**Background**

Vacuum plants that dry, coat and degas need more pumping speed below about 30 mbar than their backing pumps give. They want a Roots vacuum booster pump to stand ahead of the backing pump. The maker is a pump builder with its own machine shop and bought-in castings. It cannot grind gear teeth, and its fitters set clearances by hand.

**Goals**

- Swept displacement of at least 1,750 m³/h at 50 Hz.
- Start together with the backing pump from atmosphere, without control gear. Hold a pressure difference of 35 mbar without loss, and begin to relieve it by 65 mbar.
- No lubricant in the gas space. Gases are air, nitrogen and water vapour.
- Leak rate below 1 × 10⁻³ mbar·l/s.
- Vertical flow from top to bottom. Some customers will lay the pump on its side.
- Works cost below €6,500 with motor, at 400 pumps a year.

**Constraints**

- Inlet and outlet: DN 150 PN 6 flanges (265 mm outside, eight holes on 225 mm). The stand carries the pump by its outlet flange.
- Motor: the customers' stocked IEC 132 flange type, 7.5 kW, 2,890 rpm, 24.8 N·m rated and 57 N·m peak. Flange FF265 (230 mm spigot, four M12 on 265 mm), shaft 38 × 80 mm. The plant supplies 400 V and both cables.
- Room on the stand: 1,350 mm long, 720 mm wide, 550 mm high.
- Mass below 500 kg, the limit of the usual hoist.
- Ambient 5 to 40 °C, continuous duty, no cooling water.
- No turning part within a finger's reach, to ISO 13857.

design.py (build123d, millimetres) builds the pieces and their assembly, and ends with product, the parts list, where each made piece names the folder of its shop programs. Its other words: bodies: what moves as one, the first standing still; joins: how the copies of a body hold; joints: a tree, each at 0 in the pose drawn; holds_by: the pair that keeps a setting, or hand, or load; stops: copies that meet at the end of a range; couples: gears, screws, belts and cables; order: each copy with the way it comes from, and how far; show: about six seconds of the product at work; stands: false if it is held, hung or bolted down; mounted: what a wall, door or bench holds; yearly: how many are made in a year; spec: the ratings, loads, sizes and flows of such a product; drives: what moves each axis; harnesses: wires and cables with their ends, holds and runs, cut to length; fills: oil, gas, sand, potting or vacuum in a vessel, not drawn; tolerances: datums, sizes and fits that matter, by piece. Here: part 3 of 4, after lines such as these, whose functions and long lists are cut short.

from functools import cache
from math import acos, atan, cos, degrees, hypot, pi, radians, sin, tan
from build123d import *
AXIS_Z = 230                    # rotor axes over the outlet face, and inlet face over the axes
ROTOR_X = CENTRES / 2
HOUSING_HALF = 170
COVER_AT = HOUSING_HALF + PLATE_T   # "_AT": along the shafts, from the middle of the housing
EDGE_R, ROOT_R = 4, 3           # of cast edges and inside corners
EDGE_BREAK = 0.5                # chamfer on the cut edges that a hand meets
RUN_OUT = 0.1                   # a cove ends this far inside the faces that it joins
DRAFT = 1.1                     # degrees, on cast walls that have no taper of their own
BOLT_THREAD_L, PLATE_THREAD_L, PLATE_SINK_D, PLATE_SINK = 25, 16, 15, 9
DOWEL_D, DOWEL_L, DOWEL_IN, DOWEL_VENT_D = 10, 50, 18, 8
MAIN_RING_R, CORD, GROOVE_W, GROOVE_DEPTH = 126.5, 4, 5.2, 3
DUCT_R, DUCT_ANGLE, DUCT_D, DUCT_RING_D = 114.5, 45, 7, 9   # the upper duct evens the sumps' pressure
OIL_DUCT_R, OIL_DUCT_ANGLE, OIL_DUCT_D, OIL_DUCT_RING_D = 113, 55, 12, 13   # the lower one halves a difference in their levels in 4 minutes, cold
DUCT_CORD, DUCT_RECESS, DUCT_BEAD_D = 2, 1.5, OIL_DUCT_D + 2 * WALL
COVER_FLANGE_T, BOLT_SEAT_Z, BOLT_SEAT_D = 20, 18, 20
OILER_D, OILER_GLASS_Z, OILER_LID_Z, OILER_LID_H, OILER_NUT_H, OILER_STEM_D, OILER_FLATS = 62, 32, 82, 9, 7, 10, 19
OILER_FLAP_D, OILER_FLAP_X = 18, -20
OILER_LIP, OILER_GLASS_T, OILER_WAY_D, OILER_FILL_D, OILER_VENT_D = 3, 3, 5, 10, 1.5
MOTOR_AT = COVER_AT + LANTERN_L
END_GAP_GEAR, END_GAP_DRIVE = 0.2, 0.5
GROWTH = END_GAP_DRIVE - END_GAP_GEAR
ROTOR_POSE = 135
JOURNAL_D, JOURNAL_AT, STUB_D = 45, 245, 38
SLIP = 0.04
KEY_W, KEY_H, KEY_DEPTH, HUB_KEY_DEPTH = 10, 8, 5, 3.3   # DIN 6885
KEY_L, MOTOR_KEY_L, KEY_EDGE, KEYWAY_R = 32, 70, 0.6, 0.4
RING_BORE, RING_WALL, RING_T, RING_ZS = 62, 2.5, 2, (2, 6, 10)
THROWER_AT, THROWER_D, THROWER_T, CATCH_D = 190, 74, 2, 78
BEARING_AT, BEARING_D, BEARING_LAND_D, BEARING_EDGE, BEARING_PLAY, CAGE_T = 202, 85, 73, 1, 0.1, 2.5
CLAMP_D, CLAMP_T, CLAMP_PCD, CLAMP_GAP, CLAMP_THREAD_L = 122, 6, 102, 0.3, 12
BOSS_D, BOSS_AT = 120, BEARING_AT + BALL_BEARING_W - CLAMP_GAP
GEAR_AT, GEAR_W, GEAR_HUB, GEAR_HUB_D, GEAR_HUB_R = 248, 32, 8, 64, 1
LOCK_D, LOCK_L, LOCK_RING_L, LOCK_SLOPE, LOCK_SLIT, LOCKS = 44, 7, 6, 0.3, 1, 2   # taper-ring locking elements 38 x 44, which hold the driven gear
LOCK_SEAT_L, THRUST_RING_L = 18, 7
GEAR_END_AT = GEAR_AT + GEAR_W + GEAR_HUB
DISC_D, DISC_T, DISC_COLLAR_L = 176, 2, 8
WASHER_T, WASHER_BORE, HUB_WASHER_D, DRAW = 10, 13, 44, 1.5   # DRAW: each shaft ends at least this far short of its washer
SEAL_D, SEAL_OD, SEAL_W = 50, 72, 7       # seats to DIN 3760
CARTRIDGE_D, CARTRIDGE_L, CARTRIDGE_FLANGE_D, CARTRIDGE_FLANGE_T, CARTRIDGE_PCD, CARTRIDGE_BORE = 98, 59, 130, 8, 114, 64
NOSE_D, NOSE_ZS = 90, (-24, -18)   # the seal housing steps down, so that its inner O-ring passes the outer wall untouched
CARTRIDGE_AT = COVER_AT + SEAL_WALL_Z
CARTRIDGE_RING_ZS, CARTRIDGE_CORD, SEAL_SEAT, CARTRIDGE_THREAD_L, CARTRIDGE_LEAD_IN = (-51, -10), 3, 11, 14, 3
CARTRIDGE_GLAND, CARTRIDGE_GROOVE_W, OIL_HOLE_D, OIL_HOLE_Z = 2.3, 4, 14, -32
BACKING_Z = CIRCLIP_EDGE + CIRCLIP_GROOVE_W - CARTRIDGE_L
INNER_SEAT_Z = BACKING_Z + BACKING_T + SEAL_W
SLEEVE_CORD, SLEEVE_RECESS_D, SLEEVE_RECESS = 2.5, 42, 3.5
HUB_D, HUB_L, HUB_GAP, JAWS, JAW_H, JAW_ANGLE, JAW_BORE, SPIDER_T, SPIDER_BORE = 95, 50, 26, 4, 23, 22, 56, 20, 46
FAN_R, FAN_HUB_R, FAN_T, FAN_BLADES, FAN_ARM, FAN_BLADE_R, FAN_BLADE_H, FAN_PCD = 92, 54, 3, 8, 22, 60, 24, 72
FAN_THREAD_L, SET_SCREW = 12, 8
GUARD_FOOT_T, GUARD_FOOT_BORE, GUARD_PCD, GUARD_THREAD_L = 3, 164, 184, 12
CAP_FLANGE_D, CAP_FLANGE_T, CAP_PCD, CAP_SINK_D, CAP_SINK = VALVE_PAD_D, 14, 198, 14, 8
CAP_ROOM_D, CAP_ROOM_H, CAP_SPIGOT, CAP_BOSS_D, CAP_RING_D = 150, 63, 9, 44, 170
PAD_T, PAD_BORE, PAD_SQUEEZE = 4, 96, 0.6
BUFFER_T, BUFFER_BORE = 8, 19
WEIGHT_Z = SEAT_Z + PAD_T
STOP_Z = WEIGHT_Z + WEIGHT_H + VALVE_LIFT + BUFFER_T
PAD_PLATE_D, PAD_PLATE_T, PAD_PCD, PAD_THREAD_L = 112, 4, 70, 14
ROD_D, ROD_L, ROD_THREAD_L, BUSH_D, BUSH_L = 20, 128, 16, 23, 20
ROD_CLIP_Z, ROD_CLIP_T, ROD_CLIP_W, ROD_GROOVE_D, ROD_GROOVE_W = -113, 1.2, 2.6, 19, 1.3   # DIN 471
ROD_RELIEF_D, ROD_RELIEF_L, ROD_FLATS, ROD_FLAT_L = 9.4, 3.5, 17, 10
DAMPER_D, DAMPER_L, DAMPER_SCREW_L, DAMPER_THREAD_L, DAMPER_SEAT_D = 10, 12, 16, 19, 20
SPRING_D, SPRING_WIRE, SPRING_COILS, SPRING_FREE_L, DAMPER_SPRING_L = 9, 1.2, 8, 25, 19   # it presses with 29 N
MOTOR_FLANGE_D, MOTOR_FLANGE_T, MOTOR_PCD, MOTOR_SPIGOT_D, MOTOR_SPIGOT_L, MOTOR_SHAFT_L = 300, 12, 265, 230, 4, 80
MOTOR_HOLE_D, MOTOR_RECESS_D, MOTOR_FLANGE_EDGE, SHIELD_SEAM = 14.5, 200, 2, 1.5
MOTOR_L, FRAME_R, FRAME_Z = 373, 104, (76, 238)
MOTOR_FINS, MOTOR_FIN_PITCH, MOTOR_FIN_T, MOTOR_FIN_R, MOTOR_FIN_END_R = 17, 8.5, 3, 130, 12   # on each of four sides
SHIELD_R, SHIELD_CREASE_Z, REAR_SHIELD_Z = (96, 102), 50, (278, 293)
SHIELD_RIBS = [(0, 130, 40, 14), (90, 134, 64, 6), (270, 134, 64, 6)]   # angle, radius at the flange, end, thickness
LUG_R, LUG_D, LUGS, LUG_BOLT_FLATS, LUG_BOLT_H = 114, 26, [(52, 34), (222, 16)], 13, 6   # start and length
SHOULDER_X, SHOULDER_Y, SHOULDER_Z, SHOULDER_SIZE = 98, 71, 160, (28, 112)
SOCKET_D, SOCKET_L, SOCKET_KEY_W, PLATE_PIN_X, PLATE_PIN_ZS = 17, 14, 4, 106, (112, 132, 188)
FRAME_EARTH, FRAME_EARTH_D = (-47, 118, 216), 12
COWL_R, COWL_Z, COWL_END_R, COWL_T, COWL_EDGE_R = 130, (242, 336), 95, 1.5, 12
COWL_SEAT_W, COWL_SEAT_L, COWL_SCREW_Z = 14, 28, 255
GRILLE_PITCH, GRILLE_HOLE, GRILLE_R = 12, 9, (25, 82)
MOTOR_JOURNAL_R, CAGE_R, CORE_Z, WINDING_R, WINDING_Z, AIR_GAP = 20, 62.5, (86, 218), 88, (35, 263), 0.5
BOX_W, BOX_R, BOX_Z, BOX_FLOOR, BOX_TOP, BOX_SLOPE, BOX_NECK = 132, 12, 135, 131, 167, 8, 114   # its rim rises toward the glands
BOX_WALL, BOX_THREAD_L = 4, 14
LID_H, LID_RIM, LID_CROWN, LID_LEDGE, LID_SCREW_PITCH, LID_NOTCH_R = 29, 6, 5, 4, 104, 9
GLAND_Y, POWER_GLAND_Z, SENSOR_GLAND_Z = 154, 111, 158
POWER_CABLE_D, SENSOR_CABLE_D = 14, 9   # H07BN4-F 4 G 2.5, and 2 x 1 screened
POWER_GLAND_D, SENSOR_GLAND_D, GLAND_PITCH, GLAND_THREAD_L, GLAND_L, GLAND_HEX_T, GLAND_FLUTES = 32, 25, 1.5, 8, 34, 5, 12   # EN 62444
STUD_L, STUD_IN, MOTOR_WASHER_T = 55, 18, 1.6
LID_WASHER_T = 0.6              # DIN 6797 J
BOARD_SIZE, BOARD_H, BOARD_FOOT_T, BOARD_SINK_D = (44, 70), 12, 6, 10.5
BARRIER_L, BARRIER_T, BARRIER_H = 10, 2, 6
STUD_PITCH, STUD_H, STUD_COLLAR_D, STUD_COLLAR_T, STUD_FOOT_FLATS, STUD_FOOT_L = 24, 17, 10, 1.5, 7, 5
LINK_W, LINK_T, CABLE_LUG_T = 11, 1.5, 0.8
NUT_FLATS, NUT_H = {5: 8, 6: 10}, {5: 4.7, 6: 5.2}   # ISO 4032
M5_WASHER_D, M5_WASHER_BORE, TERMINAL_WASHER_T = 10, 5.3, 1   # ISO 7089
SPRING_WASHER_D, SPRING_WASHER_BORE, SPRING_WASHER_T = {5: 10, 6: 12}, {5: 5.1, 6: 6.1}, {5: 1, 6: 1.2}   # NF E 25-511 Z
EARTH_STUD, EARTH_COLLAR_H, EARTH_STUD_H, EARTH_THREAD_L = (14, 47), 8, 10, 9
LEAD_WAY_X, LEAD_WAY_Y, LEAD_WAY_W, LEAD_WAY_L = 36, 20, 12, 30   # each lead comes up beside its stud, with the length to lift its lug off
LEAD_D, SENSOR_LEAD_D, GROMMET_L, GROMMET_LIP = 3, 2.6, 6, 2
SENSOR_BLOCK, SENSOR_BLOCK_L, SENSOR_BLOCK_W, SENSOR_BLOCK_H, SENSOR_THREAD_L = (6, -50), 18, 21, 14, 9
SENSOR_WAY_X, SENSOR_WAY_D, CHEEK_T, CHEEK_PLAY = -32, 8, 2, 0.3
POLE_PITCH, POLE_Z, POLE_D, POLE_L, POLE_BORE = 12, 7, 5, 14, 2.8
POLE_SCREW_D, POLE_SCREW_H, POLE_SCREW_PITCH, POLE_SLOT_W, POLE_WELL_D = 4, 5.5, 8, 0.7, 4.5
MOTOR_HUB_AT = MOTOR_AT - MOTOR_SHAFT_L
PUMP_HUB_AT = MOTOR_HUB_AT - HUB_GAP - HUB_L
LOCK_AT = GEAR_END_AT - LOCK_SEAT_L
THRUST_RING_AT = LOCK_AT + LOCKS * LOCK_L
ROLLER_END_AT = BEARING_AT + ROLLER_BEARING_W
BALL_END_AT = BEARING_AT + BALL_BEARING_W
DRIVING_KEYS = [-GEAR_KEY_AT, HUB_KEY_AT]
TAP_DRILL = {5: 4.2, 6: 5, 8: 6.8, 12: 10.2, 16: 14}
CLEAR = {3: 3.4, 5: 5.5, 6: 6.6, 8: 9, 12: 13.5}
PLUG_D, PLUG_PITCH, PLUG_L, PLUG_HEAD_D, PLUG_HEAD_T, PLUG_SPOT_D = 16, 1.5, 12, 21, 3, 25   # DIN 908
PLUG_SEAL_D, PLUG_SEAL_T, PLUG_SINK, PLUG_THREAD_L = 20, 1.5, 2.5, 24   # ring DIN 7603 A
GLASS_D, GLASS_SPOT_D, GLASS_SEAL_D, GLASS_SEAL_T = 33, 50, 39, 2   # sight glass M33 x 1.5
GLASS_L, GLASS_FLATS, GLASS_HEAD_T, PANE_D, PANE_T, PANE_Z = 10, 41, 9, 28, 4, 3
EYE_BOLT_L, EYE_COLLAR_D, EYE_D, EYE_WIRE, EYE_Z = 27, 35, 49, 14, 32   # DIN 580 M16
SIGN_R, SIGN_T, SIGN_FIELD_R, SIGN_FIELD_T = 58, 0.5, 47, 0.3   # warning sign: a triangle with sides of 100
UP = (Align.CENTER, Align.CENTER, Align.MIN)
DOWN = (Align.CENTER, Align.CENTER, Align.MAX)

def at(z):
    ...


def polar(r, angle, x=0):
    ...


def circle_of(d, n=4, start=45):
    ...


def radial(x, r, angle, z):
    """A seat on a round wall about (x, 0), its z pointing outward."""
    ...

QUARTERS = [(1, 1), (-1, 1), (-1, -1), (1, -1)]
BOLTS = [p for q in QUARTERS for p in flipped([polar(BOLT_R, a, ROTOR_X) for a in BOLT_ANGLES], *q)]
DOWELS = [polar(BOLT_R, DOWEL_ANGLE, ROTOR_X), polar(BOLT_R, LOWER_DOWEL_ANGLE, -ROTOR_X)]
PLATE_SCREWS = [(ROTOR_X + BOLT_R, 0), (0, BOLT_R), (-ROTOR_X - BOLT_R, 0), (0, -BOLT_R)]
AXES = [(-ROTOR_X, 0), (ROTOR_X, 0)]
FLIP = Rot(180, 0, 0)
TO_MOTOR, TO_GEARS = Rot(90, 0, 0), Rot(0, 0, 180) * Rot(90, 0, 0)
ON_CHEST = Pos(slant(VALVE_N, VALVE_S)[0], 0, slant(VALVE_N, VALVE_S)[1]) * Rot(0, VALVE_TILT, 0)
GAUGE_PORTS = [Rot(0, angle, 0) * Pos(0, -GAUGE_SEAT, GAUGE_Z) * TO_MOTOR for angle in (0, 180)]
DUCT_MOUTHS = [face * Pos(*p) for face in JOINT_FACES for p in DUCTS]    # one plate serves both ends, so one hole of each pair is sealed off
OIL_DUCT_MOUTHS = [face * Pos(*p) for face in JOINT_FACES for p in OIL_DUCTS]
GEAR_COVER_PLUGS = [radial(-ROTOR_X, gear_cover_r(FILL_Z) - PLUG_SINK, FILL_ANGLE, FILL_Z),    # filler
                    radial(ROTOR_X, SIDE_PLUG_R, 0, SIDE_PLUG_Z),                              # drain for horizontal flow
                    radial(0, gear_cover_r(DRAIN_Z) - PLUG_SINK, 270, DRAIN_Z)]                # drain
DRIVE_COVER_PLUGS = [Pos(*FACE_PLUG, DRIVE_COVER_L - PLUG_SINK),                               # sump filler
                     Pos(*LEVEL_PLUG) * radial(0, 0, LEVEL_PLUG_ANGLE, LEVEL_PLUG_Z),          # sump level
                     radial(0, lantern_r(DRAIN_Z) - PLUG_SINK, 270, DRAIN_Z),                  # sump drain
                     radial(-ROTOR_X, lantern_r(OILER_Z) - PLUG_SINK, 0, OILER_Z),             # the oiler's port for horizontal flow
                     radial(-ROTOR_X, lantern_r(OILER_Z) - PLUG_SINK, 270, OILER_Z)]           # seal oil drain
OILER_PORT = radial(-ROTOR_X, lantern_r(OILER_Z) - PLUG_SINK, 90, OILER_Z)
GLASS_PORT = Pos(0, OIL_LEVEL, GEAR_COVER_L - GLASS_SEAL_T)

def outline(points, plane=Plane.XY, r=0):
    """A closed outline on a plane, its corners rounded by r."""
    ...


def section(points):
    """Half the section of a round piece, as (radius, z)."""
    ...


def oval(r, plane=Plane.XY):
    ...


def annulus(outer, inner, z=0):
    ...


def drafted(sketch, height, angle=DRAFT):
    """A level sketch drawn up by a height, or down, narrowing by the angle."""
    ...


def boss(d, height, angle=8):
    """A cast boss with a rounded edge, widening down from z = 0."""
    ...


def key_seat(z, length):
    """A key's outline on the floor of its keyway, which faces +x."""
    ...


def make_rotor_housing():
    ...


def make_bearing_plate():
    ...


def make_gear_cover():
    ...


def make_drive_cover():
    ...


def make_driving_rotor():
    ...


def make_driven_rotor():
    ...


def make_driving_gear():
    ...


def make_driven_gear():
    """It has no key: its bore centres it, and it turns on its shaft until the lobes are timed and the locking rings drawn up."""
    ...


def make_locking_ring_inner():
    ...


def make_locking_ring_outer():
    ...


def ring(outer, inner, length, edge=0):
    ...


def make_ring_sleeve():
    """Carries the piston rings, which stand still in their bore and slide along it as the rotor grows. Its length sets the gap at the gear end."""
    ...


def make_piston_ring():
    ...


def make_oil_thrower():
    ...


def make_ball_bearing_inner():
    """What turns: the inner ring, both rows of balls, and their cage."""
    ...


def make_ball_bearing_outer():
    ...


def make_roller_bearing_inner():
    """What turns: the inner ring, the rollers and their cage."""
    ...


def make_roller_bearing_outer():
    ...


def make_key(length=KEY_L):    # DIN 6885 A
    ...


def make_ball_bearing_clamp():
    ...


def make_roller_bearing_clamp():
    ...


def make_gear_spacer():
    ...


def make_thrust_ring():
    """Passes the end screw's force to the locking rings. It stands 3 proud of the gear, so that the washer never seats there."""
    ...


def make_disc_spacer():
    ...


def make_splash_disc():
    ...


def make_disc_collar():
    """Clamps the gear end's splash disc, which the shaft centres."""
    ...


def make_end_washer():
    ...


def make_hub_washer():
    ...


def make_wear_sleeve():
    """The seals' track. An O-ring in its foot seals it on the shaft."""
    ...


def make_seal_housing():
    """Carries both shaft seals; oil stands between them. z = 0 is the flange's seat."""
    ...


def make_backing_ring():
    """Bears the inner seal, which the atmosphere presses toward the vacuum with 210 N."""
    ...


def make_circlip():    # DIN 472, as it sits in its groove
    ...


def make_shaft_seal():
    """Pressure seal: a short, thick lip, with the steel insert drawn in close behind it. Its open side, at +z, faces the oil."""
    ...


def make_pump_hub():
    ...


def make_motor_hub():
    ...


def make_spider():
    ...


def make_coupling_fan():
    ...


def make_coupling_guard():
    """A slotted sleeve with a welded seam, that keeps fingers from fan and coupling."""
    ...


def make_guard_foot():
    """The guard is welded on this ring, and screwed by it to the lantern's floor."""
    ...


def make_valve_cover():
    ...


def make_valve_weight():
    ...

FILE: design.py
def make_valve_buffer():
    """Stops the lift. It is stretched onto the rod, against the cover's boss."""
    return ring(CAP_BOSS_D, BUFFER_BORE, BUFFER_T)


def make_pad_plate():
    with BuildPart() as plate:
        extrude(annulus(PAD_PLATE_D, BUSH_D - 1), PAD_PLATE_T)
        with Locations(*circle_of(PAD_PCD)):
            Hole(CLEAR[6] / 2)
    return plate.part


def make_guide_rod():
    r, neck = (ROD_D - SLIP) / 2, ROD_RELIEF_D / 2
    with BuildPart() as rod:
        revolve(section([(0, -ROD_L), (r - 1, -ROD_L), (r, 3 - ROD_L), (r, 0), (neck, 0), (neck, ROD_RELIEF_L), (6, ROD_RELIEF_L), (6, ROD_THREAD_L - 1.2),
                         (4.8, ROD_THREAD_L), (0, ROD_THREAD_L)]), Axis.Z)
        with Locations(*((side * (ROD_FLATS + ROD_D) / 2, 0, -ROD_L) for side in (1, -1))):
            Box(ROD_D, ROD_D, ROD_FLAT_L, align=UP, mode=Mode.SUBTRACT)
        extrude(annulus(ROD_D + 1, ROD_GROOVE_D, ROD_CLIP_Z), ROD_GROOVE_W, mode=Mode.SUBTRACT)
    return rod.part


def make_rod_circlip():    # DIN 471
    """Keeps the valve on its rod while the cover is lifted on or off; the shut valve stays clear of it."""
    r = ROD_GROOVE_D / 2
    with BuildPart() as clip:
        with BuildSketch():
            with Locations((0, -ROD_CLIP_W / 4)):
                Circle(r + 0.75 * ROD_CLIP_W)
            with PolarLocations(r + 2, 2, 75, 60):    # lugs for the pliers
                Circle(2.2)
                Circle(1, mode=Mode.SUBTRACT)
            Circle(r, mode=Mode.SUBTRACT)
            Rectangle(2, ROD_D, align=(Align.CENTER, Align.MIN), mode=Mode.SUBTRACT)
        extrude(amount=ROD_CLIP_T)
    return clip.part


def make_damper_block():
    with BuildPart() as block:
        Cylinder(DAMPER_D / 2, DAMPER_L, align=UP)
        chamfer(block.edges().filter_by(GeomType.CIRCLE), 0.3)
    return block.part


def make_damper_spring():
    """The room that the coil takes as fitted."""
    return ring(SPRING_D, SPRING_D - 2 * SPRING_WIRE, DAMPER_SPRING_L)


# ================================================================ motor
IN_BOX = Pos(0, BOX_FLOOR, BOX_Z) * Rot(-90, 0, 0)
BOX_RIM = at(BOX_TOP - BOX_FLOOR) * Rot(0, -BOX_SLOPE, 0)
ON_BOX = IN_BOX * BOX_RIM
LID_HOLES = [Pos(sx * LID_SCREW_PITCH / 2, sy * LID_SCREW_PITCH / 2) for sx, sy in QUARTERS]
COWL_HOLES = [radial(0, COWL_R, angle, COWL_SCREW_Z) for angle in range(45, 360, 90)]
POWER_GLAND, SENSOR_GLAND = (Pos(BOX_W / 2, GLAND_Y, z) * Rot(0, 90, 0) for z in (POWER_GLAND_Z, SENSOR_GLAND_Z))
BOARD_HOLES = [Pos(0, side * STUD_PITCH / 2) for side in (-1, 1)]
LEAD_WAYS = [Pos(side * LEAD_WAY_X, LEAD_WAY_Y) for side in (1, -1)]
SENSOR_WAY = Pos(SENSOR_WAY_X, SENSOR_BLOCK[1])
# IEC 60034-8: U1, V1, W1 in the row next to the glands, and W2, U2, V2 opposite them. Each place is the top of a stud's collar.
TERMINALS = [Pos(side * STUD_PITCH / 2, k * STUD_PITCH, BOARD_H + STUD_COLLAR_T) for side in (1, -1) for k in (1, 0, -1)]
LINK_Z = CABLE_LUG_T + TERMINAL_WASHER_T + NUT_H[5]    # over the collars: the links lie on the nuts of the winding's lugs
LINK_TOPS = [terminal * at(LINK_Z + LINK_T) for terminal in TERMINALS]
EARTH_TERMINAL = Pos(*EARTH_STUD, EARTH_COLLAR_H)
POLES = [Pos(0, side * POLE_PITCH / 2, POLE_Z) for side in (1, -1)]


def motor_frame():
    """The finned stator frame, with its pads for feet and lifting eyes."""
    front, back = FRAME_Z
    with BuildPart() as frame:
        with BuildSketch(Plane.XY.offset(front)):
            with GridLocations(MOTOR_FIN_PITCH, 0, MOTOR_FINS, 1):
                Rectangle(MOTOR_FIN_T, MOTOR_FLANGE_D)
            with GridLocations(0, MOTOR_FIN_PITCH, 1, MOTOR_FINS):
                Rectangle(MOTOR_FLANGE_D, MOTOR_FIN_T)
            Circle(FRAME_R)
        extrude(amount=back - front)
        with BuildSketch(Plane.XZ) as envelope:
            add(outline([(SHIELD_R[0], front), (MOTOR_FIN_R, front), (MOTOR_FIN_R, back), (SHIELD_R[0], back)]))
            fillet(envelope.vertices().group_by(Axis.X)[-1], MOTOR_FIN_END_R)
        revolve(axis=Axis.Z, mode=Mode.INTERSECT)
        with BuildSketch(Plane(IN_BOX)):    # the terminal box stands here
            RectangleRounded(BOX_NECK - 2, BOX_NECK - 2, BOX_R)
        extrude(amount=WINDING_R + 3 - BOX_FLOOR, mode=Mode.SUBTRACT)
        with BuildSketch(Plane.XZ):
            with Locations((-SHOULDER_X, SHOULDER_Z), (SHOULDER_X, SHOULDER_Z)):
                RectangleRounded(*SHOULDER_SIZE, EDGE_R)
        extrude(amount=SHOULDER_Y, both=True)
        with BuildSketch(Plane.XZ.offset(SHOULDER_Y - SOCKET_L), Plane.XZ.offset(-SHOULDER_Y)):    # keyhole sockets, and holes for the rating plate's pins
            for side in (1, -1):
                with Locations((side * SHOULDER_X, SHOULDER_Z)):
                    Circle(SOCKET_D / 2)
                with Locations((side * (SHOULDER_X - SOCKET_D / 2), SHOULDER_Z)):
                    SlotOverall(2.5 * SOCKET_KEY_W, SOCKET_KEY_W)
                with Locations(*((side * PLATE_PIN_X, z) for z in PLATE_PIN_ZS)):
                    Circle(SOCKET_KEY_W / 2)
        extrude(amount=SOCKET_L, mode=Mode.SUBTRACT)
        with Locations(Pos(*FRAME_EARTH) * Rot(-90, 0, 0)):    # boss for an outside earth
            Cylinder(FRAME_EARTH_D / 2, MOTOR_FIN_R - SHIELD_R[0], align=DOWN)
            Cylinder(TAP_DRILL[6] / 2, SOCKET_L, align=DOWN, mode=Mode.SUBTRACT)
    return frame.part


def box_corners():
    """The four corners of box and lid that take the lid's screws."""
    with BuildSketch() as corners:
        pitch = LID_SCREW_PITCH + 3 * LID_NOTCH_R
        with GridLocations(pitch, pitch, 2, 2):
            RectangleRounded(5 * LID_NOTCH_R, 5 * LID_NOTCH_R, LID_NOTCH_R)
    return corners.sketch


def lead_way(grown=0):
    """The slot by which three of the winding's leads come up into the box"""
    with BuildSketch() as slot:
        SlotCenterToCenter(2 * STUD_PITCH, LEAD_WAY_W + 2 * grown, rotation=90)
    return slot.sketch

def terminal_box():
    """The box on its neck; z = 0 is its floor."""
    room = BOX_W - 2 * BOX_WALL
    with BuildPart() as box:
        with BuildSketch(Plane.XY.offset(-BOX_WALL)):
            RectangleRounded(BOX_W, BOX_W, BOX_R)
        extrude(amount=BOX_W)
        fillet(box.edges().group_by(Axis.Z)[0], EDGE_R)
        split(bisect_by=Plane(BOX_RIM), keep=Keep.BOTTOM)
        with BuildSketch():
            RectangleRounded(BOX_NECK, BOX_NECK, BOX_R)
        extrude(amount=WINDING_R + 2 - BOX_FLOOR)
        with BuildSketch():
            RectangleRounded(room, room, BOX_R - BOX_WALL)
            add(box_corners(), mode=Mode.SUBTRACT)
        extrude(amount=BOX_W, mode=Mode.SUBTRACT)
        with Locations(*(BOX_RIM * hole for hole in LID_HOLES), *BOARD_HOLES):
            Cylinder(2.5, BOX_THREAD_L, align=DOWN, mode=Mode.SUBTRACT)
        with Locations(EARTH_STUD):
            Cylinder(3, BOX_THREAD_L, align=DOWN, mode=Mode.SUBTRACT)
        with BuildSketch():    # the leads of winding and thermistors come up from the stator
            with Locations(*LEAD_WAYS):
                add(lead_way())
            with Locations(SENSOR_WAY):
                Circle(SENSOR_WAY_D / 2)
        extrude(amount=-LEAD_WAY_L, mode=Mode.SUBTRACT)
        with Locations(SENSOR_BLOCK):    # two cheeks keep the thermistors' block from turning on its screw
            Cylinder(1.5, SENSOR_THREAD_L, align=DOWN, mode=Mode.SUBTRACT)
            with GridLocations(SENSOR_BLOCK_L + CHEEK_PLAY + CHEEK_T, 0, 2, 1):
                Box(CHEEK_T, POLE_PITCH, CHEEK_T, align=UP)
    return box.part


def make_motor_case():
    (front, back), (waist, shield), (knee, rear) = FRAME_Z, SHIELD_R, REAR_SHIELD_Z
    flange, spigot, recess, bore = MOTOR_FLANGE_D / 2, MOTOR_SPIGOT_D / 2, MOTOR_RECESS_D / 2, MOTOR_JOURNAL_R + 0.1
    with BuildPart() as case:
        revolve(section([(bore, 0), (recess, 0), (recess, -MOTOR_SPIGOT_L), (spigot - 0.5, -MOTOR_SPIGOT_L), (spigot, 0.5 - MOTOR_SPIGOT_L),
                         (spigot, 0), (flange, 0), (flange, MOTOR_FLANGE_T), (waist, MOTOR_FLANGE_T), (waist, SHIELD_CREASE_Z),
                         (shield, front), (shield, knee), (CAGE_R, rear), (bore, rear), (bore, WINDING_Z[1]),
                         (WINDING_R, WINDING_Z[1]), (WINDING_R, CORE_Z[1]), (CAGE_R + AIR_GAP, CORE_Z[1]), (CAGE_R + AIR_GAP, CORE_Z[0]),
                         (WINDING_R, CORE_Z[0]), (WINDING_R, WINDING_Z[0]), (bore, WINDING_Z[0])]), Axis.Z)
        chamfer(case.edges().filter_by(GeomType.CIRCLE).group_by(SortBy.RADIUS)[-1], MOTOR_FLANGE_EDGE)
        with Locations(*circle_of(MOTOR_PCD)):
            Hole(MOTOR_HOLE_D / 2)
        for angle, r, end, thickness in SHIELD_RIBS:
            rib = section([(waist - 2, MOTOR_FLANGE_T), (r, MOTOR_FLANGE_T), (shield, end), (waist - 2, end)])
            extrude(rib.rotate(Axis.Z, angle), thickness / 2, both=True)
        for z, length in LUGS:    # lugs and bolts of both end shields
            with BuildSketch(Plane.XY.offset(z)):
                with PolarLocations(LUG_R - EDGE_R, 4, 45):
                    SlotCenterToCenter(2 * EDGE_R, LUG_D)
            extrude(amount=length)
            extrude([(place * hexagon(LUG_BOLT_FLATS, z)).face() for place in circle_of(2 * LUG_R)], -LUG_BOLT_H)
        extrude(annulus(MOTOR_FLANGE_D, 2 * (shield - SHIELD_SEAM), front - 1), -SHIELD_SEAM, mode=Mode.SUBTRACT)    # joint of shield and frame
        with BuildSketch(Plane.XY.offset(back)):    # seats of the cowl
            with PolarLocations(COWL_R, 4, 45):
                Rectangle(2 * (COWL_R - waist), COWL_SEAT_W)
            Circle(COWL_R - COWL_T, mode=Mode.INTERSECT)
        extrude(amount=COWL_SEAT_L)
        with Locations(*COWL_HOLES):
            Cylinder(2.5, BOX_THREAD_L, align=DOWN, mode=Mode.SUBTRACT)
        add(IN_BOX * terminal_box())
        for place, d in ((POWER_GLAND, POWER_GLAND_D), (SENSOR_GLAND, SENSOR_GLAND_D)):
            with Locations(place):
                Cylinder(d / 2, BOX_WALL, align=DOWN, mode=Mode.SUBTRACT)
        add(motor_frame())
    return case.part


def make_motor_shaft():
    """Shaft, cage rotor and fan."""
    stub, journal, fan = STUB_D / 2, MOTOR_JOURNAL_R, FRAME_Z[1] + 62
    with BuildPart() as shaft:
        revolve(section([(0, -MOTOR_SHAFT_L), (stub - 1, -MOTOR_SHAFT_L), (stub, 1 - MOTOR_SHAFT_L), (stub, 0), (journal, 0), (journal, CORE_Z[0]),
                         (CAGE_R, CORE_Z[0]), (CAGE_R, CORE_Z[1]), (journal, CORE_Z[1]), (journal, fan), (WINDING_R, fan), (WINDING_R, fan + 3),
                         (journal + 6, fan + 13), (journal + 6, fan + 43), (0, fan + 43)]), Axis.Z)
        with BuildSketch(Plane.XY.offset(fan + 1)):
            with PolarLocations(CAGE_R, 7):
                Rectangle(76, 3)
        extrude(amount=40)
        extrude(key_seat(-MOTOR_SHAFT_L / 2, MOTOR_KEY_L), KEY_H, mode=Mode.SUBTRACT)
    return shaft.part


def make_fan_cowl():
    start, knee = COWL_Z
    with BuildPart() as cowl:
        with BuildSketch(Plane.XZ) as half:
            add(outline([(COWL_R, start), (COWL_R, knee), (COWL_END_R, MOTOR_L), (0, MOTOR_L), (0, MOTOR_L - COWL_T), (COWL_END_R - 0.6, MOTOR_L - COWL_T),
                         (COWL_R - COWL_T, knee - 0.6), (COWL_R - COWL_T, start)]))
            fillet(half.vertices().filter_by(lambda v: v.X > 1 and v.Y > start + 1), COWL_EDGE_R)
        revolve(axis=Axis.Z)
        with Locations(*COWL_HOLES):
            Hole(CLEAR[5] / 2, 2 * COWL_T)
        with BuildSketch(Plane.XY.offset(MOTOR_L)):
            with Locations(*(p for p in GridLocations(GRILLE_PITCH, GRILLE_PITCH, 15, 15).local_locations if GRILLE_R[0] < p.position.length < GRILLE_R[1])):
                Rectangle(GRILLE_HOLE, GRILLE_HOLE)
        extrude(amount=-COWL_T, mode=Mode.SUBTRACT)
    return cowl.part


def make_terminal_lid():
    half = BOX_W / 2
    with BuildSketch(Plane.XY.offset(LID_RIM)) as foot:
        Rectangle(BOX_W - 2 * LID_LEDGE, BOX_W - 2 * LID_LEDGE)
    with BuildPart() as lid:
        with BuildSketch(Plane.XZ.rotated((0, BOX_SLOPE, 0))):    # the crown lies level
            with BuildLine():
                ThreePointArc((-half, LID_H - LID_CROWN), (0, LID_H), (half, LID_H - LID_CROWN))
                Polyline((half, LID_H - LID_CROWN), (half, -LID_H), (-half, -LID_H), (-half, LID_H - LID_CROWN))
            make_face()
        extrude(amount=half, both=True)
        add(drafted(foot.sketch, 2 * LID_H, BOX_SLOPE), mode=Mode.INTERSECT)
        extrude(box_corners(), 2 * LID_H, mode=Mode.SUBTRACT)
        fillet(lid.faces().sort_by(Axis.Z)[-1].edges(), 2)
        with BuildSketch():
            RectangleRounded(BOX_W, BOX_W, BOX_R)
        extrude(amount=LID_RIM)
        fillet(lid.faces().filter_by(Axis.Z).sort_by(Axis.Z)[-1].outer_wire().edges(), 2)
        Box(LID_SCREW_PITCH - 3 * LID_NOTCH_R, LID_SCREW_PITCH, LID_H / 2, align=UP, mode=Mode.SUBTRACT)
        with Locations(*LID_HOLES):
            Hole(CLEAR[5] / 2)
    return lid.part


def make_terminal_board():
    """Six studs are moulded into it. Barriers stand between the lugs of each row."""
    with BuildPart() as board:
        with BuildSketch():
            RectangleRounded(*BOARD_SIZE, EDGE_R)
        extrude(amount=BOARD_H)
        with Locations(at(BOARD_H)):
            with GridLocations(BOARD_SIZE[0] - BARRIER_L, STUD_PITCH, 2, 2):
                Box(BARRIER_L, BARRIER_T, BARRIER_H, align=UP)
            with Locations(*BOARD_HOLES):
                CounterBoreHole(CLEAR[5] / 2, BOARD_SINK_D / 2, BOARD_H - BOARD_FOOT_T, BOARD_H)
        with Locations(*TERMINALS):
            add(make_terminal_stud(), mode=Mode.SUBTRACT)
    return board.part


def make_terminal_stud():
    """M5; the winding's lug lies on its collar, at z = 0."""
    with BuildPart() as stud:
        Cylinder(2.5, STUD_H, align=UP)
        chamfer(stud.edges().sort_by(Axis.Z)[-1], EDGE_BREAK)
        Cylinder(STUD_COLLAR_D / 2, STUD_COLLAR_T, align=DOWN)
        extrude(hexagon(STUD_FOOT_FLATS, -STUD_COLLAR_T), -STUD_FOOT_L)
    return stud.part


def make_terminal_link():
    with BuildPart() as link:
        with BuildSketch():
            SlotCenterToCenter(STUD_PITCH, LINK_W)
        extrude(amount=LINK_T)
        with GridLocations(STUD_PITCH, 0, 2, 1):
            Hole(CLEAR[5] / 2)
    return link.part


def make_earth_stud():
    """M6 at both ends; its collar seats on a bare spot of the box's floor."""
    with BuildPart() as stud:
        with Locations(at(-EARTH_THREAD_L)):
            Cylinder(3, EARTH_THREAD_L + EARTH_COLLAR_H + EARTH_STUD_H, align=UP)
        chamfer(stud.edges().filter_by(GeomType.CIRCLE), EDGE_BREAK)
        extrude(hexagon(NUT_FLATS[6]), EARTH_COLLAR_H)
    return stud.part


def make_lead_grommet():
    """Shuts a lead way, and grips three leads clear of its edges."""
    with BuildPart() as grommet:
        extrude(lead_way(), -GROMMET_L)
        chamfer(grommet.edges().group_by(Axis.Z)[0], EDGE_BREAK)
        extrude(lead_way(GROMMET_LIP), GROMMET_LIP)
        with GridLocations(0, STUD_PITCH, 1, 3):
            Hole(LEAD_D / 2)
    return grommet.part


def make_small_grommet():
    """Grips the sleeve of the thermistors' leads."""
    with BuildPart() as grommet:
        Cylinder(SENSOR_WAY_D / 2, GROMMET_L, align=DOWN)
        chamfer(grommet.edges().sort_by(Axis.Z)[0], EDGE_BREAK)
        Cylinder(SENSOR_WAY_D / 2 + GROMMET_LIP, GROMMET_LIP, align=UP)
        Hole(SENSOR_LEAD_D / 2)
    return grommet.part


def make_terminal_block():
    """The body of the thermistors' two terminals."""
    with BuildPart() as block:
        Box(SENSOR_BLOCK_L, SENSOR_BLOCK_W, SENSOR_BLOCK_H, align=UP)
        fillet(block.edges().filter_by(Axis.Z), 2)
        Hole(CLEAR[3] / 2)
        with Locations(*POLES):
            Cylinder(POLE_D / 2, SENSOR_BLOCK_L, rotation=(0, 90, 0), mode=Mode.SUBTRACT)
            with GridLocations(POLE_SCREW_PITCH, 0, 2, 1):
                Cylinder(POLE_WELL_D / 2, SENSOR_BLOCK_H, align=UP, mode=Mode.SUBTRACT)
    return block.part


def make_block_terminal():
    """One pole of the block: a sleeve along x, with a screw for the wire at each end."""
    with BuildPart() as pole:
        Cylinder(POLE_D / 2, POLE_L, rotation=(0, 90, 0))
        with GridLocations(POLE_SCREW_PITCH, 0, 2, 1):
            Cylinder(POLE_SCREW_D / 2, POLE_SCREW_H, align=UP)
        with Locations(at(POLE_SCREW_H)):
            Box(POLE_L, POLE_SLOT_W, POLE_SLOT_W, align=DOWN, mode=Mode.SUBTRACT)
        Cylinder(POLE_BORE / 2, POLE_L, rotation=(0, 90, 0), mode=Mode.SUBTRACT)
    return pole.part


def gland(d, flats, bore):
    """A cable gland with its fluted dome nut, drawn up: the bore is that of its seal, closed on the sheath."""
    nut_z = 2 * GLAND_HEX_T
    with BuildPart() as part:
        extrude(annulus(flats + 1, bore, nut_z), GLAND_L - nut_z)
        fillet(part.edges().group_by(Axis.Z)[-1].sort_by(SortBy.RADIUS)[-1], d / 4)
        with BuildSketch():
            with PolarLocations(flats / 2 + 2, GLAND_FLUTES):
                Circle(3)
        extrude(amount=GLAND_L, mode=Mode.SUBTRACT)
        extrude(annulus(d, bore, -GLAND_THREAD_L), GLAND_THREAD_L + nut_z)
        with BuildSketch():
            RegularPolygon(flats / 2, 6, major_radius=False)
            add(annulus(flats + 3, bore), mode=Mode.INTERSECT)
        extrude(amount=GLAND_HEX_T)
    return part.part


# ================================================================ fittings and standard parts
def hexagon(flats, z=0):
    with BuildSketch(Plane.XY.offset(z)) as sketch:
        RegularPolygon(flats / 2, 6, major_radius=False)
    return sketch.sketch


def make_oiler_body():
    r, stem, floor, top = OILER_D / 2, OILER_STEM_D / 2, OILER_GLASS_Z, OILER_LID_Z + OILER_LID_H + OILER_NUT_H
    with BuildPart() as body:
        revolve(section([(0, -PLUG_L), (PLUG_D / 2, -PLUG_L), (PLUG_D / 2, floor - 12), (r - 6, floor - 7), (r, floor - 2),
                         (r, floor + OILER_LIP), (r - 1, floor + OILER_LIP), (r - 1, floor), (stem, floor), (stem, top - 1), (0, top - 1)]), Axis.Z)
        extrude(hexagon(OILER_FLATS), OILER_LID_H)
        with Locations((0, 0, floor + 4)):    # the oil leaves through the stem
            Cylinder(OILER_WAY_D / 2, OILER_LID_Z, align=DOWN, mode=Mode.SUBTRACT)
            Cylinder(OILER_WAY_D / 2 - 0.5, 2 * OILER_STEM_D, rotation=(90, 0, 0), mode=Mode.SUBTRACT)
    return body.part


def make_oiler_lid():
    """The lid with its cap nut, and the vented flap over its filling hole."""
    r, top = OILER_D / 2, OILER_LID_H + OILER_NUT_H
    with BuildPart() as lid:
        revolve(section([(0, 0), (r - 1, 0), (r - 1, -OILER_LIP), (r, -OILER_LIP), (r, 2), (r - 2, 4), (r - 9, 5), (r - 11, 7.5), (12, OILER_LID_H),
                         (0, OILER_LID_H)]), Axis.Z)
        extrude(hexagon(OILER_FLATS, OILER_LID_H), OILER_NUT_H)
        with Locations(at(top + EDGE_R)):
            add(boss(OILER_STEM_D + 2, EDGE_R, 30))
        Cylinder(OILER_STEM_D / 2, top, align=UP, mode=Mode.SUBTRACT)
        with Locations((OILER_FLAP_X, 0)):
            add(at(OILER_LID_H + 1) * boss(OILER_FLAP_D, OILER_LID_H - 1, DRAFT))
            Cylinder(OILER_FILL_D / 2, OILER_LID_H - 1, align=UP, mode=Mode.SUBTRACT)
            Hole(OILER_VENT_D / 2)
    return lid.part


def make_oiler_glass():
    return ring(OILER_D - 2, OILER_D - 2 - 2 * OILER_GLASS_T, OILER_LID_Z - OILER_GLASS_Z)


def sign_triangle(r):
    return outline([polar(r, angle) for angle in (90, 210, 330)], r=ROOT_R)


def make_warning_sign():
    """The black triangle of the hot-surface sign."""
    with BuildPart() as sign:
        extrude(sign_triangle(SIGN_R), SIGN_T, dir=(0, 0, 1))
    return sign.part


def make_warning_field():
    """Its yellow field. The black shows through as three waves of heat over a surface."""
    wave = [(2 * sin(radians(18 * y)), y) for y in range(-8, 13, 2)]
    with BuildSketch() as field:
        add(sign_triangle(SIGN_FIELD_R))
        with Locations((0, -14)):
            Rectangle(40, 4, mode=Mode.SUBTRACT)
        for middle in (-11, 0, 11):
            add(outline([(middle + x - 2, y) for x, y in wave] + [(middle + x + 2, y) for x, y in wave[::-1]]), mode=Mode.SUBTRACT)
    with BuildPart() as part:
        extrude(field.sketch, SIGN_FIELD_T, dir=(0, 0, 1))
    return part.part


def make_eye_bolt():    # DIN 580 M16
    collar = EYE_COLLAR_D / 2
    with BuildPart() as eye:
        revolve(section([(0, -EYE_BOLT_L), (7, -EYE_BOLT_L), (8, 1 - EYE_BOLT_L), (8, 0), (collar, 0), (collar, 5), (10, 13), (0, 13)]), Axis.Z)
        with Locations(at(EYE_Z)):
            Torus(EYE_D / 2, EYE_WIRE / 2, rotation=(90, 0, 90))
    return eye.part


def make_screw_plug():
    with BuildPart() as plug:
        Cylinder(PLUG_HEAD_D / 2, PLUG_HEAD_T, align=UP)
        Cylinder(PLUG_D / 2, PLUG_L, align=DOWN)
        extrude(hexagon(8, PLUG_HEAD_T), -7.5, mode=Mode.SUBTRACT)
    return plug.part


def make_sight_glass():
    with BuildPart() as body:
        extrude(hexagon(GLASS_FLATS), GLASS_HEAD_T)
        Cylinder(GLASS_D / 2, GLASS_L, align=DOWN)
        Hole(PANE_D / 2 - 2)
        with Locations(at(PANE_Z)):
            Cylinder(PANE_D / 2, PANE_T, align=UP, mode=Mode.SUBTRACT)
    return body.part


def pin(d, length, edge=0):
    with BuildPart() as part:
        Cylinder(d / 2, length, align=UP)
        if edge:
            chamfer(part.edges().filter_by(GeomType.CIRCLE), edge)
    return part.part


def screw(d, length, head=None, height=None, key=None):
    """Socket screw, ISO 4762 unless the head is given; with head 0 a set screw or stud."""
    head = {6: 10, 8: 13, 12: 18}[d] if head is None else head
    height = (d if height is None else height) if head else 0
    key = {6: 5, 8: 6, 12: 10}[d] if key is None else key
    with BuildPart() as part:
        Cylinder(d / 2, length, align=DOWN)
        chamfer(part.edges().sort_by(Axis.Z)[0], 0.6)
        if head:
            Cylinder(head / 2, height, align=UP)
            fillet(part.edges().sort_by(Axis.Z)[-1], d / 10 if height == d else 0.7 * height)
        if key:
            extrude(hexagon(key, height), -0.55 * (height or d), mode=Mode.SUBTRACT)
    return part.part


def pan_head_screw(length, d=5):
    """ISO 7045, with its cross recess."""
    head, height, recess = {3: (5.6, 2.4, 3), 5: (9.5, 3.7, 4.8)}[d]
    with BuildPart() as part:
        add(screw(d, length, head, height, 0))
        wing = section([(-recess / 2, height + 0.1), (-0.7, 1), (0.7, 1), (recess / 2, height + 0.1)])
        for angle in (0, 90):
            extrude(wing.rotate(Axis.Z, angle), 0.5, both=True, mode=Mode.SUBTRACT)
    return part.part


def nut(d):    # ISO 4032
    flats, height = NUT_FLATS[d], NUT_H[d]
    r, edge = flats / 2, height / 4
    with BuildPart() as part:
        extrude(hexagon(flats), height)
        revolve(section([(d / 2, 0), (r - RUN_OUT, 0), (r + edge, edge), (r + edge, height - edge), (r - RUN_OUT, height), (d / 2, height)]),
                Axis.Z, mode=Mode.INTERSECT)
    return part.part


def spring_washer(d):    # conical, as its nut presses it flat
    return ring(SPRING_WASHER_D[d], SPRING_WASHER_BORE[d], SPRING_WASHER_T[d])


def make_motor_nut():    # ISO 4032 M12
    with BuildPart() as nut:
        extrude(hexagon(18), 10.8)
        revolve(section([(6, 0), (8.9, 0), (10.5, 1.1), (10.5, 9.7), (8.9, 10.8), (6, 10.8)]), Axis.Z, mode=Mode.INTERSECT)
    return nut.part


def o_ring(bore, cord):
    with BuildPart() as part:
        Torus((bore + cord) / 2, cord / 2)
    return part.part


def make_main_o_ring():    # as it lies on the inner wall of its oval groove
    r = MAIN_RING_R - (GROOVE_W - CORD) / 2
    with BuildPart() as part:
        with BuildSketch(Plane.YZ.offset(ROTOR_X)):
            with Locations((r, 0)):
                Circle(CORD / 2)
        sweep(path=oval(r).wire())
    return part.part


# ================================================================ assembly
CENTRE = Pos(0, 0, AXIS_Z)
DRIVE_END, GEAR_END = CENTRE * TO_MOTOR, CENTRE * TO_GEARS
ENDS = [DRIVE_END, GEAR_END]
FRONTS = [DRIVE_END * Pos(x, y) * Rot(0, 0, ROTOR_POSE) for x, y in AXES]    # each shaft, z toward the motor
BACKS = [shaft * FLIP for shaft in FRONTS]                                   # and toward the gears
DRIVE_STACKS = [shaft * at(-GROWTH) for shaft in FRONTS]    # what is clamped against the rotors' free ends
INPUT = DRIVE_STACKS[0]
MOTOR = DRIVE_END * Pos(-ROTOR_X, 0, MOTOR_AT)
BOX = MOTOR * IN_BOX
CARTRIDGE = DRIVE_END * Pos(-ROTOR_X, 0, CARTRIDGE_AT)
VALVE = CENTRE * ON_CHEST
WEIGHT = VALVE * Pos(0, 0, WEIGHT_Z)
PAD_PLATE = WEIGHT * Pos(0, 0, PAD_SQUEEZE - PAD_T - PAD_PLATE_T)
OILER = DRIVE_END * at(COVER_AT) * OILER_PORT * at(PLUG_SEAL_T)
PLUGS = [port * at(PLUG_SEAL_T) for port in (*(DRIVE_END * at(COVER_AT) * p for p in DRIVE_COVER_PLUGS),
                                             *(GEAR_END * at(COVER_AT) * p for p in GEAR_COVER_PLUGS), *(CENTRE * p for p in GAUGE_PORTS))]
GLASS = GEAR_END * at(COVER_AT) * GLASS_PORT * at(GLASS_SEAL_T)


if __name__ == "__main__":
    plate, main_ring, sleeve, piston_ring, thrower = make_bearing_plate(), make_main_o_ring(), make_ring_sleeve(), make_piston_ring(), make_oil_thrower()
    ball_inner, ball_outer = make_ball_bearing_inner(), make_ball_bearing_outer()
    roller_inner, roller_outer = make_roller_bearing_inner(), make_roller_bearing_outer()
    ball_clamp, roller_clamp, gear_spacer = make_ball_bearing_clamp(), make_roller_bearing_clamp(), make_gear_spacer()
    disc, end_washer, shaft_seal, plug, link = make_splash_disc(), make_end_washer(), make_shaft_seal(), make_screw_plug(), make_terminal_link()
    key, motor_key = make_key(), make_key(MOTOR_KEY_L)
    dowel, bush = pin(DOWEL_D, DOWEL_L, 1), ring(BUSH_D, ROD_D, BUSH_L)
    duct_ring, oil_duct_ring = o_ring(DUCT_RING_D, DUCT_CORD), o_ring(OIL_DUCT_RING_D, DUCT_CORD)
    lock_inner, lock_outer = make_locking_ring_inner(), make_locking_ring_outer()
    nose_ring, cartridge_ring = (o_ring(d - CARTRIDGE_GLAND - CARTRIDGE_CORD, CARTRIDGE_CORD) for d in (NOSE_D, CARTRIDGE_D))
    m12x60, m12x35, m8x25, m8x20, m6x16, m6x20 = screw(12, 60), screw(12, 35), screw(8, 25), screw(8, 20), screw(6, 16), screw(6, 20)
    button_screw, stud = screw(6, 12, 10.5, 3.3, 4), screw(12, STUD_L, 0, key=0)
    lid_screw, cowl_screw = pan_head_screw(16), pan_head_screw(12)
    motor_nut, motor_washer, plug_seal = make_motor_nut(), ring(24, 13, MOTOR_WASHER_T), ring(PLUG_SEAL_D, PLUG_D + 0.2, PLUG_SEAL_T)
    ring_seats = [shaft * at(HOUSING_HALF - END_GAP_GEAR) for shaft in DRIVE_STACKS + BACKS]
    lock_seats = [BACKS[1] * at(LOCK_AT + k * LOCK_L) * Rot(0, 0, 180 * k) for k in range(LOCKS)]
    washer_seats = [BACKS[0] * at(GEAR_END_AT + DISC_T + DISC_COLLAR_L), BACKS[1] * at(THRUST_RING_AT + THRUST_RING_L), DRIVE_STACKS[1] * at(ROLLER_END_AT)]
    hub_end = INPUT * at(PUMP_HUB_AT + HUB_L)
    terminal_stud, block_terminal, lead_grommet = make_terminal_stud(), make_block_terminal(), make_lead_grommet()
    terminal_nut, terminal_spring = nut(5), spring_washer(5)
    terminal_washer, lid_washer = (ring(M5_WASHER_D, M5_WASHER_BORE, t) for t in (TERMINAL_WASHER_T, LID_WASHER_T))
    lower_seats = [BOX * terminal * at(CABLE_LUG_T) for terminal in TERMINALS]    # on the winding's lugs
    upper_seats = [BOX * top * at(CABLE_LUG_T) for top in LINK_TOPS[:3]] + [BOX * top for top in LINK_TOPS[3:]]    # on the supply's lugs, and on the links
    earth_seat = BOX * EARTH_TERMINAL * at(CABLE_LUG_T)
    assembly = Compound(children=[
        CENTRE * make_rotor_housing(),  # Rotor housing-1
        *[end * at(HOUSING_HALF) * plate for end in ENDS],  # Bearing plate
        DRIVE_END * at(COVER_AT) * make_drive_cover(),  # Drive cover-1
        GEAR_END * at(COVER_AT) * make_gear_cover(),  # Gear cover-1
        *[end * at(z) * main_ring for end in ENDS for z in (HOUSING_HALF + GROOVE_DEPTH / 2, COVER_AT - GROOVE_DEPTH / 2)],  # Main O-ring
        *[CENTRE * mouth * at(-DUCT_RECESS / 2) * duct_ring for mouth in DUCT_MOUTHS],  # Duct O-ring
        *[CENTRE * mouth * at(-DUCT_RECESS / 2) * oil_duct_ring for mouth in OIL_DUCT_MOUTHS],  # Oil duct O-ring
        *[end * Pos(*p, HOUSING_HALF - DOWEL_IN) * dowel for end in ENDS for p in DOWELS],  # Dowel
        *[end * Pos(*p, COVER_AT - PLATE_SINK) * m8x25 for end in ENDS for p in PLATE_SCREWS],  # Plate screw
        *[end * Pos(*p, COVER_AT + BOLT_SEAT_Z) * m12x60 for end in ENDS for p in BOLTS],  # Cover screw
        FRONTS[0] * make_driving_rotor(),  # Driving rotor-1
        FRONTS[1] * make_driven_rotor(),  # Driven rotor-1
        *[seat * sleeve for seat in ring_seats],  # Ring sleeve
        *[seat * at(z) * Rot(0, 0, 120 * k) * piston_ring for seat in ring_seats for k, z in enumerate(RING_ZS)],  # Piston ring
        *[shaft * at(THROWER_AT) * thrower for shaft in DRIVE_STACKS + BACKS],  # Oil thrower
        *[shaft * at(BEARING_AT) * roller_inner for shaft in DRIVE_STACKS],  # Roller bearing inner
        *[shaft * at(BEARING_AT) * roller_outer for shaft in FRONTS],  # Roller bearing outer
        *[shaft * at(BEARING_AT) * ball_inner for shaft in BACKS],  # Ball bearing inner
        *[shaft * at(BEARING_AT) * ball_outer for shaft in BACKS],  # Ball bearing outer
        *[DRIVE_END * Pos(*p, BOSS_AT + CLAMP_GAP) * roller_clamp for p in AXES],  # Roller bearing clamp
        *[GEAR_END * Pos(*p, BOSS_AT + CLAMP_GAP) * ball_clamp for p in AXES],  # Ball bearing clamp
        *[end * Pos(*p, BOSS_AT + CLAMP_GAP + CLAMP_T) * hole * m6x16 for end in ENDS for p in AXES for hole in circle_of(CLAMP_PCD)],  # Clamp screw
        *[shaft * at(BALL_END_AT) * gear_spacer for shaft in BACKS],  # Gear spacer
        *[FRONTS[0] * at(z) * key for z in DRIVING_KEYS],  # Key
        BACKS[0] * at(GEAR_AT) * make_driving_gear(),  # Driving gear-1
        BACKS[1] * at(GEAR_AT) * make_driven_gear(),  # Driven gear-1
        *[seat * lock_outer for seat in lock_seats],  # Locking ring outer
        *[seat * Rot(0, 0, 180) * lock_inner for seat in lock_seats],  # Locking ring inner
        BACKS[1] * at(THRUST_RING_AT) * make_thrust_ring(),  # Thrust ring-1
        *[place * disc for place in (INPUT * at(GEAR_AT), BACKS[0] * at(GEAR_END_AT))],  # Splash disc

        BACKS[0] * at(GEAR_END_AT + DISC_T) * make_disc_collar(),  # Disc collar-1
        *[seat * end_washer for seat in washer_seats],  # End washer
        *[seat * at(WASHER_T) * m12x35 for seat in (*washer_seats, hub_end)],  # Shaft screw, thread lock
        INPUT * at(ROLLER_END_AT) * make_disc_spacer(),  # Disc spacer-1
        INPUT * at(GEAR_AT + DISC_T) * make_wear_sleeve(),  # Wear sleeve-1
        INPUT * at(GEAR_AT + DISC_T + SLEEVE_RECESS / 2) * o_ring(STUB_D - 0.2 * SLEEVE_CORD, SLEEVE_CORD),  # Sleeve O-ring-1
        CARTRIDGE * make_seal_housing(),  # Seal housing-1
        CARTRIDGE * at(CARTRIDGE_RING_ZS[0]) * nose_ring,  # Seal nose O-ring-1
        CARTRIDGE * at(CARTRIDGE_RING_ZS[1]) * cartridge_ring,  # Seal housing O-ring-1
        *[CARTRIDGE * place * shaft_seal for place in (at(INNER_SEAT_Z - SEAL_W), at(CARTRIDGE_FLANGE_T - SEAL_SEAT + SEAL_W) * FLIP)],  # Shaft seal
        CARTRIDGE * at(BACKING_Z) * make_backing_ring(),  # Backing ring-1
        CARTRIDGE * at(BACKING_Z) * make_circlip(),  # Circlip-1
        *[CARTRIDGE * hole * at(CARTRIDGE_FLANGE_T) * m6x20 for hole in circle_of(CARTRIDGE_PCD)],  # Seal housing screw
        INPUT * at(PUMP_HUB_AT) * make_pump_hub(),  # Pump hub-1
        INPUT * at(PUMP_HUB_AT - FAN_T) * make_coupling_fan(),  # Coupling fan-1
        *[INPUT * hole * at(PUMP_HUB_AT - FAN_T) * FLIP * button_screw for hole in circle_of(FAN_PCD)],  # Fan screw, thread lock
        hub_end * make_hub_washer(),  # Hub washer-1
        hub_end * at((HUB_GAP - SPIDER_T) / 2) * make_spider(),  # Coupling spider-1
        FRONTS[0] * at(MOTOR_HUB_AT + HUB_L) * FLIP * make_motor_hub(),  # Motor hub-1
        FRONTS[0] * radial(0, STUB_D / 2 - KEY_DEPTH + KEY_H + 20, 0, MOTOR_HUB_AT + HUB_L / 2) * screw(SET_SCREW, 20, 0, key=4),  # Hub set screw-1
        FRONTS[0] * at(MOTOR_AT - MOTOR_SHAFT_L / 2) * motor_key,  # Motor key-1
        CARTRIDGE * make_guard_foot(),  # Guard foot-1
        CARTRIDGE * at(GUARD_FOOT_T) * make_coupling_guard(),  # Coupling guard-1
        *[CARTRIDGE * hole * at(GUARD_FOOT_T) * button_screw for hole in circle_of(GUARD_PCD)],  # Guard screw, thread lock
        MOTOR * make_motor_case(),  # Motor case-1
        FRONTS[0] * at(MOTOR_AT) * make_motor_shaft(),  # Motor shaft-1
        MOTOR * make_fan_cowl(),  # Motor cowl-1
        *[MOTOR * hole * cowl_screw for hole in COWL_HOLES],  # Cowl screw
        BOX * make_terminal_board(),  # Terminal board-1
        *[BOX * hole * at(BOARD_FOOT_T) * lid_screw for hole in BOARD_HOLES],  # Board screw
        *[BOX * terminal * terminal_stud for terminal in TERMINALS],  # Terminal stud
        *[BOX * terminal * Pos(-STUD_PITCH / 2, 0, LINK_Z) * link for terminal in TERMINALS[:3]],  # Terminal link
        *[seat * terminal_washer for seat in lower_seats],  # Terminal washer
        *[seat * terminal_spring for seat in upper_seats],  # Terminal spring washer
        *[seat * at(z) * terminal_nut for seats, z in ((lower_seats, TERMINAL_WASHER_T), (upper_seats, SPRING_WASHER_T[5])) for seat in seats],  # Terminal nut
        BOX * Pos(*EARTH_STUD) * make_earth_stud(),  # Earth stud-1
        earth_seat * spring_washer(6),  # Earth spring washer-1
        earth_seat * at(SPRING_WASHER_T[6]) * nut(6),  # Earth nut-1
        *[BOX * place * lead_grommet for place in LEAD_WAYS],  # Lead grommet
        BOX * SENSOR_WAY * make_small_grommet(),  # Small grommet-1
        BOX * Pos(*SENSOR_BLOCK) * make_terminal_block(),  # Terminal block-1
        *[BOX * Pos(*SENSOR_BLOCK) * pole * block_terminal for pole in POLES],  # Block terminal
        BOX * Pos(*SENSOR_BLOCK, SENSOR_BLOCK_H) * pan_head_screw(20, 3),  # Block screw-1
        MOTOR * ON_BOX * make_terminal_lid(),  # Terminal box lid-1
        *[MOTOR * ON_BOX * hole * at(LID_RIM) * lid_washer for hole in LID_HOLES],  # Lid toothed washer
        *[MOTOR * ON_BOX * hole * at(LID_RIM + LID_WASHER_T) * lid_screw for hole in LID_HOLES],  # Lid screw
        MOTOR * POWER_GLAND * gland(POWER_GLAND_D, flats=36, bore=POWER_CABLE_D),  # Power gland-1
        MOTOR * SENSOR_GLAND * gland(SENSOR_GLAND_D, flats=29, bore=SENSOR_CABLE_D),  # Sensor gland-1
        *[MOTOR * hole * at(STUD_L - STUD_IN) * stud for hole in circle_of(MOTOR_PCD)],  # Motor stud
        *[MOTOR * hole * at(MOTOR_FLANGE_T) * motor_washer for hole in circle_of(MOTOR_PCD)],  # Motor washer
        *[MOTOR * hole * at(MOTOR_FLANGE_T + MOTOR_WASHER_T) * motor_nut for hole in circle_of(MOTOR_PCD)],  # Motor nut
        VALVE * make_valve_cover(),  # Valve cover-1
        VALVE * at(GROOVE_DEPTH / 2) * o_ring(CAP_RING_D, CORD),  # Valve O-ring-1
        *[VALVE * hole * at(CAP_FLANGE_T - CAP_SINK) * m8x20 for hole in circle_of(CAP_PCD)],  # Valve cover screw
        VALVE * at(STOP_Z) * make_guide_rod(),  # Guide rod-1
        VALVE * at(STOP_Z - BUFFER_T) * make_valve_buffer(),  # Valve buffer-1
        VALVE * at(STOP_Z + ROD_CLIP_Z) * make_rod_circlip(),  # Rod circlip-1
        WEIGHT * make_valve_weight(),  # Valve weight-1
